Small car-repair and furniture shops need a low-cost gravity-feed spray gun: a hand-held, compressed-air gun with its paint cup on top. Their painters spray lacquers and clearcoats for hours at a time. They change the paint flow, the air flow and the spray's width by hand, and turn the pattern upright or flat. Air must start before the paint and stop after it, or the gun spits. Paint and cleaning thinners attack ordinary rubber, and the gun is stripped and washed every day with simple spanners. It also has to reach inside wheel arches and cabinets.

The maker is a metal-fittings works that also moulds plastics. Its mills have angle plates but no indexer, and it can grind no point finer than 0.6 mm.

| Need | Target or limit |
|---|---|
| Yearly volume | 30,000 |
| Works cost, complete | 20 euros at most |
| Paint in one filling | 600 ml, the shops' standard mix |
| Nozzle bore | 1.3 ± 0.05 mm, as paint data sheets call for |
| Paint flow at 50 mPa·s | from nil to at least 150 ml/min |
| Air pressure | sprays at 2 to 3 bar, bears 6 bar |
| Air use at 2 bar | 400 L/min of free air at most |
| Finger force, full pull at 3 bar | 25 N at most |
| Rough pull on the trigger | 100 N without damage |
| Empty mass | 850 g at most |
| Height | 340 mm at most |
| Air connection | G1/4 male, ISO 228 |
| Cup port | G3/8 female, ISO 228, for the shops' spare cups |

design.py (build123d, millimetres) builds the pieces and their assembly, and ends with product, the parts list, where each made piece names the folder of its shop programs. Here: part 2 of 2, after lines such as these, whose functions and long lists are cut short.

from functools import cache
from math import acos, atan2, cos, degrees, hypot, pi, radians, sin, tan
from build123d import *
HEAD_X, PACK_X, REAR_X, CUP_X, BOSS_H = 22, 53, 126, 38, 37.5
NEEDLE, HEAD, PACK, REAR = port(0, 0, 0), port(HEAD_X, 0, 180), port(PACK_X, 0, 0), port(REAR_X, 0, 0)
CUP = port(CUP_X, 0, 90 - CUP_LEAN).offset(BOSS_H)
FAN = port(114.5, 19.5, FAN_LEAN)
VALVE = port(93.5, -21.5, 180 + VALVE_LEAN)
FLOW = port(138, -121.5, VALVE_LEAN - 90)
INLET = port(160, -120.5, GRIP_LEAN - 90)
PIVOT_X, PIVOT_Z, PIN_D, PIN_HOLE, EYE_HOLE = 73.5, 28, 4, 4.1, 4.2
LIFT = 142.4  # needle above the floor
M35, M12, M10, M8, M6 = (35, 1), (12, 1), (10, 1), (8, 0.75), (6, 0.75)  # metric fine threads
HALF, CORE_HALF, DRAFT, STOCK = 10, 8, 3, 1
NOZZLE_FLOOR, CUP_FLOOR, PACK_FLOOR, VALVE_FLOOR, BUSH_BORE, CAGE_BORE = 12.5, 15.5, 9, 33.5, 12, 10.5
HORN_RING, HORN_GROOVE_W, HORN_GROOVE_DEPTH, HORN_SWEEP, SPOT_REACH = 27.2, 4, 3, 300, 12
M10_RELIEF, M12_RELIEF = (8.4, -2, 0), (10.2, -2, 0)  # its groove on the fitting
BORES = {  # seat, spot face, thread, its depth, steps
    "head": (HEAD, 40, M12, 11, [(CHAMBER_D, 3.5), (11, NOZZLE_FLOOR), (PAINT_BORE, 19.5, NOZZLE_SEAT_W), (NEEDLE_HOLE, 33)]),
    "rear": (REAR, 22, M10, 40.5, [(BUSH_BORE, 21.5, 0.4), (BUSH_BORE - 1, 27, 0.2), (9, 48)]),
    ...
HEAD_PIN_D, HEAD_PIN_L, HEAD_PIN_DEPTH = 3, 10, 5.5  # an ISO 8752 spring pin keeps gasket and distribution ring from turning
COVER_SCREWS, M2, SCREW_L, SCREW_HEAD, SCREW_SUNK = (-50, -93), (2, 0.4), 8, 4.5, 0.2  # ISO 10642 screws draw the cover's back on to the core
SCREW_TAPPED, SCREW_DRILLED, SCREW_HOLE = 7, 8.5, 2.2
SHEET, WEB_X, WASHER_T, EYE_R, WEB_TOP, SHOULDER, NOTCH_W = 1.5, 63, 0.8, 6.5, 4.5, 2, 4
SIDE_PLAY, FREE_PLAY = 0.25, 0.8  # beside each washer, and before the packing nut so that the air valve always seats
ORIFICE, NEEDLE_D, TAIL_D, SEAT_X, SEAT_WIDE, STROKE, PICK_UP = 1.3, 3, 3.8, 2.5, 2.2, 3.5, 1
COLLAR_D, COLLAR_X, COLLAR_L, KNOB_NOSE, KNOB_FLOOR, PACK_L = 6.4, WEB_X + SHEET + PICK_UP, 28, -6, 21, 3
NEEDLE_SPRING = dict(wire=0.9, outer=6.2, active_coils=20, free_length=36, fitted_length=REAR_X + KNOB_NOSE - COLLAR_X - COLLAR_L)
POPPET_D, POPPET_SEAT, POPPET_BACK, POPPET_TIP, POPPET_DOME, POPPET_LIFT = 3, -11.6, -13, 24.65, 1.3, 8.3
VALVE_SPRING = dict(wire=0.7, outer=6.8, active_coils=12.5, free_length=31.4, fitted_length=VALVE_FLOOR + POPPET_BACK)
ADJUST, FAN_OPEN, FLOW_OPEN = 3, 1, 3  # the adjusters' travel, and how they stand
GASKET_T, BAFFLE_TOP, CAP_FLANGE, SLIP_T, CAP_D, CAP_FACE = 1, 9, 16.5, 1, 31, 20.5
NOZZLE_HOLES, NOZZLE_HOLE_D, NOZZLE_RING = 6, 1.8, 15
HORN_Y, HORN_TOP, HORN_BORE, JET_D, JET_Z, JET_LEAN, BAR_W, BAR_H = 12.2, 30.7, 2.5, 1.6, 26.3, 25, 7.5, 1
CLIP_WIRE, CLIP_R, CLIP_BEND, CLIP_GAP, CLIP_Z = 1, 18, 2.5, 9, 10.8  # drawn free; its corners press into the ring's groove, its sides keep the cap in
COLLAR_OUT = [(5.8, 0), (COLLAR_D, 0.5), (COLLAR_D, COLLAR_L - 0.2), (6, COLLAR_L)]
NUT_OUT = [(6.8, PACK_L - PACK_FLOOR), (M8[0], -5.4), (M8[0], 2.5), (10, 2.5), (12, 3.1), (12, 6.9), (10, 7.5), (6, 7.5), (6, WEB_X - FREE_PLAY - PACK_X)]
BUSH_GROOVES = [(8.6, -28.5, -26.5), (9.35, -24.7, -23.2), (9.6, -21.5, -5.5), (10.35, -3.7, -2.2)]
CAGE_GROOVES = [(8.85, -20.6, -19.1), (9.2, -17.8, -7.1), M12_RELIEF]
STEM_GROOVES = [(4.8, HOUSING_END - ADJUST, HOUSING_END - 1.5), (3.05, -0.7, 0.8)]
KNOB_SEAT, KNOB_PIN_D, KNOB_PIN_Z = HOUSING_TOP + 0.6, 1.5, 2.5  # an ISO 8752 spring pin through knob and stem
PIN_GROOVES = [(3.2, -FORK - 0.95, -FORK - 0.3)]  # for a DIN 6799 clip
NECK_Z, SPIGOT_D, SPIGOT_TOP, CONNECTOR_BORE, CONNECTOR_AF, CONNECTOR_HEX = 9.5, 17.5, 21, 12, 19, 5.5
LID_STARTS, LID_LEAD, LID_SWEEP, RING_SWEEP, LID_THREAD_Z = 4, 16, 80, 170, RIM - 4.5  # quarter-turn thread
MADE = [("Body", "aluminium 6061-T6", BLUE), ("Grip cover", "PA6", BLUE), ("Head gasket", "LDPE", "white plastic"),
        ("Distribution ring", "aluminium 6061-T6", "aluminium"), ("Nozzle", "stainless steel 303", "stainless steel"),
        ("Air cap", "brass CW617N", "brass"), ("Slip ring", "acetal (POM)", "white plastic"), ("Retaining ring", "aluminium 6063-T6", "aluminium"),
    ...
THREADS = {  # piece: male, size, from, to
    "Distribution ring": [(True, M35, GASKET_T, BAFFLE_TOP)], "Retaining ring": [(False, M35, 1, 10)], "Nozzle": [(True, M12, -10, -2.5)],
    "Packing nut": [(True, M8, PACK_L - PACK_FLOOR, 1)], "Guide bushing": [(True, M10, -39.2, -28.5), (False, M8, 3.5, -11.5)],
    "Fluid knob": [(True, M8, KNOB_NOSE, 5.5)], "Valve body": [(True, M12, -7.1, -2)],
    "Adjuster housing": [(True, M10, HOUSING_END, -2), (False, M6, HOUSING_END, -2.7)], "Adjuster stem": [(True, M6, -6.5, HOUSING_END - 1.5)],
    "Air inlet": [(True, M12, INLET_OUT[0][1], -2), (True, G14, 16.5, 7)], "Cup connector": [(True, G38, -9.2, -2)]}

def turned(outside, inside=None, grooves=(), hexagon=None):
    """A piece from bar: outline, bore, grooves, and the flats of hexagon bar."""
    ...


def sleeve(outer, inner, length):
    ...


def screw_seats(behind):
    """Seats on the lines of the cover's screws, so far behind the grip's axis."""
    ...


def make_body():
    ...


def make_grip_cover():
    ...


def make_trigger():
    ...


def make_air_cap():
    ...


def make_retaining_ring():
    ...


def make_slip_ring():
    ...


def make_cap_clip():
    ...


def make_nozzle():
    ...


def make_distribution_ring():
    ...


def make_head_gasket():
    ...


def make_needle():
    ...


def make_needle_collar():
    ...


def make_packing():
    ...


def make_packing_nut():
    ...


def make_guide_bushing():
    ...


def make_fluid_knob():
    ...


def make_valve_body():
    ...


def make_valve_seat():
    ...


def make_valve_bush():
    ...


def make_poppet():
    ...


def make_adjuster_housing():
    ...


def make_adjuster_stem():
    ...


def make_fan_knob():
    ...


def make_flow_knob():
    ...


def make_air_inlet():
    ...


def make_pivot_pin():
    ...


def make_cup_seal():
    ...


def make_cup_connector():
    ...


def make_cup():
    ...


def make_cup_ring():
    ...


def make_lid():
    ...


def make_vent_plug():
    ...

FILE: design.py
def make_filter():
    # The gripping rings on its shank are drawn plain
    with BuildPart() as thimble:
        add(turned([(CONNECTOR_BORE + 0.09, -6), (CONNECTOR_BORE + 0.09, 0), (14, 0), (14, 1), (11.5, 1), (9, 21)], [(10, -6), (10, 1), (7.6, 20)]))
        with Locations((0, 0, 11)), PolarLocations(5, 4):  # windows for the mesh
            Box(5, 3.5, 15, mode=Mode.SUBTRACT)
    return thimble.part


def make_spring(spring):
    return sleeve(spring["outer"], spring["outer"] - 2 * spring["wire"], spring["fitted_length"])


def make_o_ring(bore, cord):
    with BuildPart() as ring:
        Torus((bore + cord) / 2, cord / 2)
    return ring.part


def make_spring_pin(d, length):
    # ISO 8752, drawn as fitted and without its slit
    return Pos(0, 0, -length / 2) * sleeve(d + 0.09, 0.6 * d, length)

def make_cover_screw():
    with BuildPart() as screw:
        add(turned([(M2[0], -SCREW_L), (M2[0], (M2[0] - SCREW_HEAD) / 2), (SCREW_HEAD, 0)]))
        with BuildSketch():
            RegularPolygon(0.65, 6, major_radius=False)
        extrude(amount=-0.8, mode=Mode.SUBTRACT)
    return screw.part


def make_e_clip():
    with BuildPart() as clip:
        with BuildSketch():
            Circle(3.5)
            Circle(1.6, mode=Mode.SUBTRACT)
            with Locations((2.5, 0)):
                Rectangle(5, 2.7, mode=Mode.SUBTRACT)
        extrude(amount=0.6)
    return clip.part


def middle(groove):
    return Pos(0, 0, (groove[1] + groove[2]) / 2)


if __name__ == "__main__":
    gun = Pos(0, 0, LIFT)

    needle, head, pack, rear, cup, valve, fan, flow, inlet = (gun * p.location for p in (NEEDLE, HEAD, PACK, REAR, CUP, VALVE, FAN, FLOW, INLET))
    pivot = gun * Pos(PIVOT_X, 0, PIVOT_Z) * Rot(90, 0, 0)
    stems = [fan * Pos(0, 0, FAN_OPEN), flow * Pos(0, 0, FLOW_OPEN)]
    knob_seat, knob_pin = Pos(0, 0, KNOB_SEAT), Pos(0, 0, KNOB_SEAT + KNOB_PIN_Z) * Rot(90, 0, 0)
    housing, stem, washer = make_adjuster_housing(), make_adjuster_stem(), sleeve(9, 4.3, WASHER_T)
    assembly = Compound(children=[
        gun * make_body(),  # Body-1
        gun * make_grip_cover(),  # Grip cover-1
        *[gun * seat.location * make_cover_screw() for seat in screw_seats(HALF - SCREW_SUNK)],  # Cover screw
        head * Pos(0, HORN_RING / 2, HEAD_PIN_L / 2 - HEAD_PIN_DEPTH) * make_spring_pin(HEAD_PIN_D, HEAD_PIN_L),  # Head pin-1
        head * Pos(0, 0, GASKET_T / 2) * make_head_gasket(),  # Head gasket-1
        head * make_distribution_ring(),  # Distribution ring-1
        head * make_nozzle(),  # Nozzle-1
        head * make_air_cap(),  # Air cap-1
        head * Pos(0, 0, CAP_FLANGE) * make_slip_ring(),  # Slip ring-1
        head * make_retaining_ring(),  # Retaining ring-1
        head * Pos(0, 0, CLIP_Z) * make_cap_clip(),  # Cap clip-1
        pack * Pos(0, 0, -PACK_FLOOR) * make_packing(),  # Packing-1
        pack * make_packing_nut(),  # Packing nut-1
        needle * make_needle(),  # Needle-1
        needle * Pos(0, 0, COLLAR_X) * make_needle_collar(),  # Needle collar-1
        needle * Pos(0, 0, COLLAR_X + COLLAR_L) * make_spring(NEEDLE_SPRING),  # Needle spring-1
        rear * Rot(0, 0, 30) * make_guide_bushing(),  # Guide bushing-1
        rear * middle(BUSH_GROOVES[1]) * make_o_ring(9, 1),  # Front O-ring-1
        rear * middle(BUSH_GROOVES[3]) * make_o_ring(10, 1),  # Rear O-ring-1
        rear * make_fluid_knob(),  # Fluid knob-1
        valve * make_valve_body(),  # Valve body-1
        valve * middle(CAGE_GROOVES[0]) * make_o_ring(8.5, 1),  # Valve O-ring-1
        valve * make_valve_bush(),  # Valve bush-1
        valve * make_valve_seat(),  # Valve seat-1
        valve * make_poppet(),  # Poppet-1
        valve * Pos(0, 0, -VALVE_FLOOR) * make_spring(VALVE_SPRING),  # Valve spring-1
        *[place * Rot(0, 0, 30) * housing for place in (fan, flow)],  # Adjuster housing
        *[place * stem for place in stems],  # Adjuster stem
        *[place * middle(STEM_GROOVES[1]) * make_o_ring(3, 1) for place in stems],  # Stem O-ring
        stems[0] * knob_seat * make_fan_knob(),  # Fan knob-1
        stems[1] * knob_seat * make_flow_knob(),  # Flow knob-1
        stems[0] * knob_pin * make_spring_pin(KNOB_PIN_D, 12),  # Fan knob pin-1
        stems[1] * knob_pin * make_spring_pin(KNOB_PIN_D, 6),  # Flow knob pin-1
        *[place * middle(M10_RELIEF) * make_o_ring(8, 1.5) for place in (fan, flow)],  # Housing O-ring
        *[place * middle(M12_RELIEF) * make_o_ring(10, 1.5) for place in (inlet, valve)],  # Port O-ring
        inlet * Rot(0, 0, 30) * make_air_inlet(),  # Air inlet-1
        gun * make_trigger(),  # Trigger-1
        pivot * make_pivot_pin(),  # Pivot pin-1
        *[pivot * Pos(0, 0, z) * washer for z in (HALF + SIDE_PLAY / 2, -HALF - SIDE_PLAY / 2 - WASHER_T)],  # Trigger washer
        pivot * Pos(0, 0, PIN_GROOVES[0][1] + 0.025) * make_e_clip(),  # E-clip-1
        cup * Pos(0, 0, GASKET_T / 2 - CUP_FLOOR) * make_cup_seal(),  # Cup seal-1
        cup * make_cup_connector(),  # Cup connector-1
        cup * make_cup(),  # Cup-1
        cup * Pos(0, 0, SPIGOT_TOP) * make_filter(),  # Filter-1
        cup * make_cup_ring(),  # Cup ring-1
        cup * make_lid(),  # Lid-1
        cup * make_vent_plug(),  # Vent plug-1
    ])

    def at(place, z=0, x=0, y=0):
        return list((place * Pos(x, y, z)).position)

    def out(seat, way=1):
        return list(seat.z_dir * way)

    def put(copies, way, travel):
        return {"put": copies.split(", "), "from": way, "travel": travel}

    def made(name, material, finish):
        threads = [{"male": male, "d": d, "pitch": pitch, "from": [0, 0, a], "to": [0, 0, b]} for male, (d, pitch), a, b in THREADS.get(name, [])]
        if name == "Body":
            threads = [{"male": False, "d": d, "pitch": pitch, "to": at(seat.location, -deep),
                        "from": at(seat.location, -max([depth for wide, depth, *_ in steps if wide > d], default=0))}
                       for seat, _, (d, pitch), deep, steps in [*BORES.values(), *((seat, 0, M2, SCREW_TAPPED, []) for seat in screw_seats(CORE_HALF))]]
        return {"folder": name.lower().replace(" ", "_"), "material": material, "finish": finish, **({"threads": threads} if threads else {}),
                **({"flexible": True} if name in ("Cap clip", "Head gasket", "Cup seal") else {})}

    def adjuster(knob, seat, n):
        steps = [{"put": [f"Adjuster stem-{n}"]}, put(f"Stem O-ring-{n}", out(seat), 20), put(f"Adjuster housing-{n}", out(seat), 30),
                 put(f"{knob}-1", out(seat), 15), put(f"{knob} pin-1", list(seat.y_dir), 15), put(f"Housing O-ring-{n}", out(seat, -1), 50)]
        return [{"group": f"adjuster {n}", "steps": steps}, put(f"@adjuster {n}", out(seat), 55)]

    def screw(name, place, seat, pitch, low, high, **more):
        return {"name": name, "type": "screw", "on": "frame", "moves": name, "at": at(place), "axis": out(seat), "pitch": pitch,
                "range": [360 * low / pitch, 360 * high / pitch], **more}

    def swing(face, x, below):
        """The trigger's angle when a face of its web meets an edge at x, so far below the needle."""
        arm, reach = PIVOT_Z + below, x - PIVOT_X
        return degrees(acos((face - PIVOT_X) / hypot(arm, reach)) - atan2(arm, reach))

    # At 0 the trigger lies on the poppet's stem; it is free as far forward as the packing nut
    free, pull = swing(WEB_X, WEB_X - FREE_PLAY, NUT_OUT[-1][0] / 2), swing(WEB_X + SHEET, COLLAR_X + STROKE, COLLAR_OUT[0][0] / 2)
    fan_open, flow_shut = 360 * (ADJUST - FAN_OPEN) / M6[1], -360 * FLOW_OPEN / M6[1]
    FORWARD, BACKWARD = [-1, 0, 0], [1, 0, 0]
    O_RINGS = {"Front": "9x1", "Rear": "10x1", "Valve": "8.5x1", "Stem": "3x1", "Housing": "8x1.5", "Port": "10x1.5"}  # all on the air side
    SPRING_PINS = {"Head": "3x10", "Fan knob": "1.5x12", "Flow knob": "1.5x6"}
    product = {
        "name": "Gravity-feed paint spray gun, 1.3 mm",
        "yearly": 30000,
        "pieces": {**{row[0]: made(*row) for row in MADE},
                   **{f"{name} O-ring": {"bought": f"ORING {size}", "material": "rubber FKM"} for name, size in O_RINGS.items()},
                   **{f"{name} pin": {"bought": f"spring pin ISO 8752 {size}", "material": "stainless spring steel 301", "finish": "stainless steel"}
                      for name, size in SPRING_PINS.items()},
                   "Cover screw": {"bought": "ISO10642 M2x8", "material": "stainless steel 304", "finish": "stainless steel"},
                   "Trigger washer": {"bought": "NYLON M4"}, "E-clip": {"bought": "DIN6799 3.2"},
                   "Filter": {"bought": "push-in paint filter 12 mm, nylon mesh 190 um", "material": "PA6", "finish": "white plastic", "grams": 1}},
        "bodies": {"frame": ["Body-1"], "trigger": ["Trigger-1"], "needle": ["Needle-1", "Needle collar-1"], "air valve": ["Poppet-1"],
                   "fluid knob": ["Fluid knob-1"], "fan knob": ["Adjuster stem-1", "Stem O-ring-1", "Fan knob-1", "Fan knob pin-1"],
                   "flow knob": ["Adjuster stem-2", "Stem O-ring-2", "Flow knob-1", "Flow knob pin-1"],
                   "ring": ["Retaining ring-1", "Slip ring-1", "Cap clip-1"], "cap": ["Air cap-1"], "lid": ["Lid-1", "Vent plug-1"]},
        "joins": [["Head pin-1", "Body-1", "press"], ["Cap clip-1", "Retaining ring-1", "snap"],
                  ["Needle collar-1", "Needle-1", "press"], ["Valve bush-1", "Valve body-1", "press"], ["Valve seat-1", "Valve body-1", "press"],
                  ["Cup seal-1", "Body-1", "press"],
                  *([f"{knob} pin-1", other, "press"] for n, knob in enumerate(("Fan knob", "Flow knob"), 1) for other in (f"{knob}-1", f"Adjuster stem-{n}")),
                  ["Cup-1", "Cup connector-1", "overmould"], ["Filter-1", "Cup connector-1", "press"],
                  ["Cup ring-1", "Cup-1", "snap"], ["Vent plug-1", "Lid-1", "snap"]],
        # Inlet (12 Nm), valve body (8), housings and bushing (5) are set with thread locker; only their threads are listed
        "joints": [
            {"name": "trigger", "type": "hinge", "on": "frame", "moves": "trigger", "at": at(pivot), "axis": [0, -1, 0], "range": [free, pull], "holds_by": "hand"},
            {"name": "needle", "type": "slide", "on": "frame", "moves": "needle", "at": at(needle, COLLAR_X), "axis": BACKWARD, "range": [0, STROKE]},
            {"name": "air valve", "type": "slide", "on": "frame", "moves": "air valve", "at": at(valve), "axis": out(VALVE, -1), "range": [0, POPPET_LIFT]},
            screw("fluid knob", rear, REAR, M8[1], -STROKE, 10, comes_out=True, holds_by=["Fluid knob-1", "Guide bushing-1"]),
            screw("fan knob", fan, FAN, M6[1], -FAN_OPEN, ADJUST - FAN_OPEN, holds_by=["Stem O-ring-1", "Adjuster housing-1"]),
            screw("flow knob", flow, FLOW, M6[1], -FLOW_OPEN, ADJUST - FLOW_OPEN, holds_by=["Stem O-ring-2", "Adjuster housing-2"]),
            screw("ring", head, HEAD, M35[1], 0, 8, comes_out=True),
            {"name": "cap", "type": "hinge", "on": "ring", "moves": "cap", "at": at(head, CAP_FLANGE), "axis": FORWARD, "after": {"ring": 90},
             "holds_by": ["Air cap-1", "Nozzle-1"]},
            screw("lid", cup, CUP, LID_LEAD, 0, LID_LEAD / LID_STARTS, comes_out=True)],
        "followers": [{"joint": "needle", "between": ["Needle collar-1", "Trigger-1"], "toward": -1},
                      {"joint": "air valve", "between": ["Poppet-1", "Trigger-1"], "toward": -1}],
        "stops": [{"joint": "trigger", "at": free, "between": ["Trigger-1", "Packing nut-1"]},
                  {"joint": "trigger", "at": pull, "between": ["Trigger-1", "Needle collar-1"]},  # the needle has met the fluid knob, as now set
                  {"joint": "air valve", "at": 0, "between": ["Poppet-1", "Valve seat-1"]},
                  {"joint": "air valve", "at": POPPET_LIFT, "between": ["Poppet-1", "Body-1"]},
                  {"joint": "needle", "at": 0, "between": ["Needle-1", "Nozzle-1"]},
                  {"joint": "needle", "at": STROKE, "between": ["Needle-1", "Fluid knob-1"]},
                  {"joint": "fluid knob", "at": -360 * STROKE / M8[1], "between": ["Fluid knob-1", "Needle-1"]},
                  *({"joint": name, "at": 360 * (z - opened) / M6[1], "between": [f"Adjuster stem-{n}", other]}
                    for name, n, opened in (("fan knob", 1, FAN_OPEN), ("flow knob", 2, FLOW_OPEN))
                    for z, other in ((0, "Body-1"), (ADJUST, f"Adjuster housing-{n}")))],
        "springs": [{"copy": "Needle spring-1", "from": ["needle", at(needle, COLLAR_X + COLLAR_L)], "to": ["fluid knob", at(rear, KNOB_NOSE)]},
                    {"copy": "Valve spring-1", "from": ["frame", at(valve, -VALVE_FLOOR)], "to": ["air valve", at(valve, POPPET_BACK)]}],
        "order": [
            {"put": ["Body-1"]}, put("Head pin-1", FORWARD, 10), put("Cup seal-1", out(CUP), 20),
            {"group": "bushing", "steps": [{"put": ["Guide bushing-1"]}, put("Rear O-ring-1", FORWARD, 50), put("Front O-ring-1", FORWARD, 30)]},
            put("@bushing", BACKWARD, 50), put("Grip cover-1", BACKWARD, 60), put("Cover screw-1, Cover screw-2", out(screw_seats(0)[0]), 15),
            {"group": "inlet", "steps": [{"put": ["Air inlet-1"]}, put("Port O-ring-1", out(INLET, -1), 18)]}, put("@inlet", out(INLET), 20),
            *adjuster("Flow knob", FLOW, 2), *adjuster("Fan knob", FAN, 1),
            put("Valve spring-1", out(VALVE), 40),
            {"group": "air valve", "steps": [{"put": ["Valve body-1"]}, put("Valve bush-1", out(VALVE, -1), 35), put("Valve seat-1", out(VALVE, -1), 15),
                                             put("Port O-ring-2", out(VALVE, -1), 28), put("Valve O-ring-1", out(VALVE, -1), 10),
                                             put("Poppet-1", out(VALVE, -1), 50)]},
            put("@air valve", out(VALVE), 90),
            {"put": ["Packing-1"], "path": [[14, 0, 0], [0, -30, 0]]}, {"put": ["Packing nut-1"], "path": [[10, 0, 0], [0, -30, 0]]},
            put("Head gasket-1", FORWARD, 10), put("Distribution ring-1", FORWARD, 15), put("Nozzle-1", FORWARD, 30),
            {"group": "cap", "steps": [{"put": ["Retaining ring-1"]}, put("Slip ring-1", BACKWARD, 20), put("Air cap-1", BACKWARD, 35),
                                       put("Cap clip-1", BACKWARD, 15)]},
            put("@cap", FORWARD, 35),
            put("Trigger-1", [0, 0, -1], 110), put("Trigger washer-1, Trigger washer-2", [0, 0, 1], 25),
            put("Pivot pin-1", [0, -1, 0], 30), put("E-clip-1", FORWARD, 8),
            {"group": "needle", "steps": [{"put": ["Needle-1"]}, put("Needle collar-1", FORWARD, 95)]}, put("@needle", BACKWARD, 140),
            put("Needle spring-1", BACKWARD, 55), put("Fluid knob-1", BACKWARD, 30),
            {"group": "cup", "steps": [{"put": ["Cup connector-1"]}, put("Cup-1", out(CUP), 15),  # the cup is moulded round it, not pushed on
                                       put("Cup ring-1", out(CUP, -1), 175), put("Filter-1", out(CUP), 150)]},
            put("@cup", out(CUP), 20),
            {"group": "lid", "steps": [{"put": ["Lid-1"]}, put("Vent plug-1", out(CUP), 10)]},
            {"put": ["@lid"], "path": [out(CUP, LID_LEAD / LID_STARTS), out(CUP, 20)], "lead": LID_LEAD, "at": at(cup)}],
        "show": [{"move": {"fan knob": 540}, "seconds": 0.8}, {"move": {"trigger": 1.7}, "seconds": 0.6}, {"move": {"trigger": pull}, "seconds": 0.8},
                 {"move": {"trigger": 0}, "seconds": 0.6}, {"move": {"ring": 90}, "seconds": 0.5}, {"move": {"cap": 90}, "seconds": 0.8},
                 {"move": {"ring": 0}, "seconds": 0.5}, {"move": {"trigger": pull}, "seconds": 0.8}, {"move": {"trigger": 0}, "seconds": 0.6}],
        "stands": False,
        "spec": {"mates": [["Air inlet-1", "G1/4"], ["Body-1", "G3/8"]],
                 "loads": [{"in": "Body-1", "bar": 6}, {"joint": "trigger", "newtons": 100}],
                 "work": [{"drive": "trigger", "by": "finger", "out": "needle", "travel": STROKE, "newtons": 25}],
                 "flows": [{"of": "air", "bar": 6, "in": at(inlet, 12), "out": at(head, 20, x=HORN_Y), "bore": HORN_BORE,
                            "open": {"trigger": pull, "fan knob": fan_open}, "shut": {"trigger": 0}},
                           {"of": "air", "bar": 6, "in": at(inlet, 12), "out": at(head, 15, x=NOZZLE_RING / 2), "bore": 3,
                            "open": {"trigger": pull}, "shut": {"trigger": pull, "flow knob": flow_shut}},
                           {"of": "paint", "bar": 0.02, "in": at(cup, 5), "out": at(head, HEAD_X - 0.8), "bore": ORIFICE - 0.05,
                            "open": {"trigger": pull}, "shut": {"trigger": 0}}]},
    }
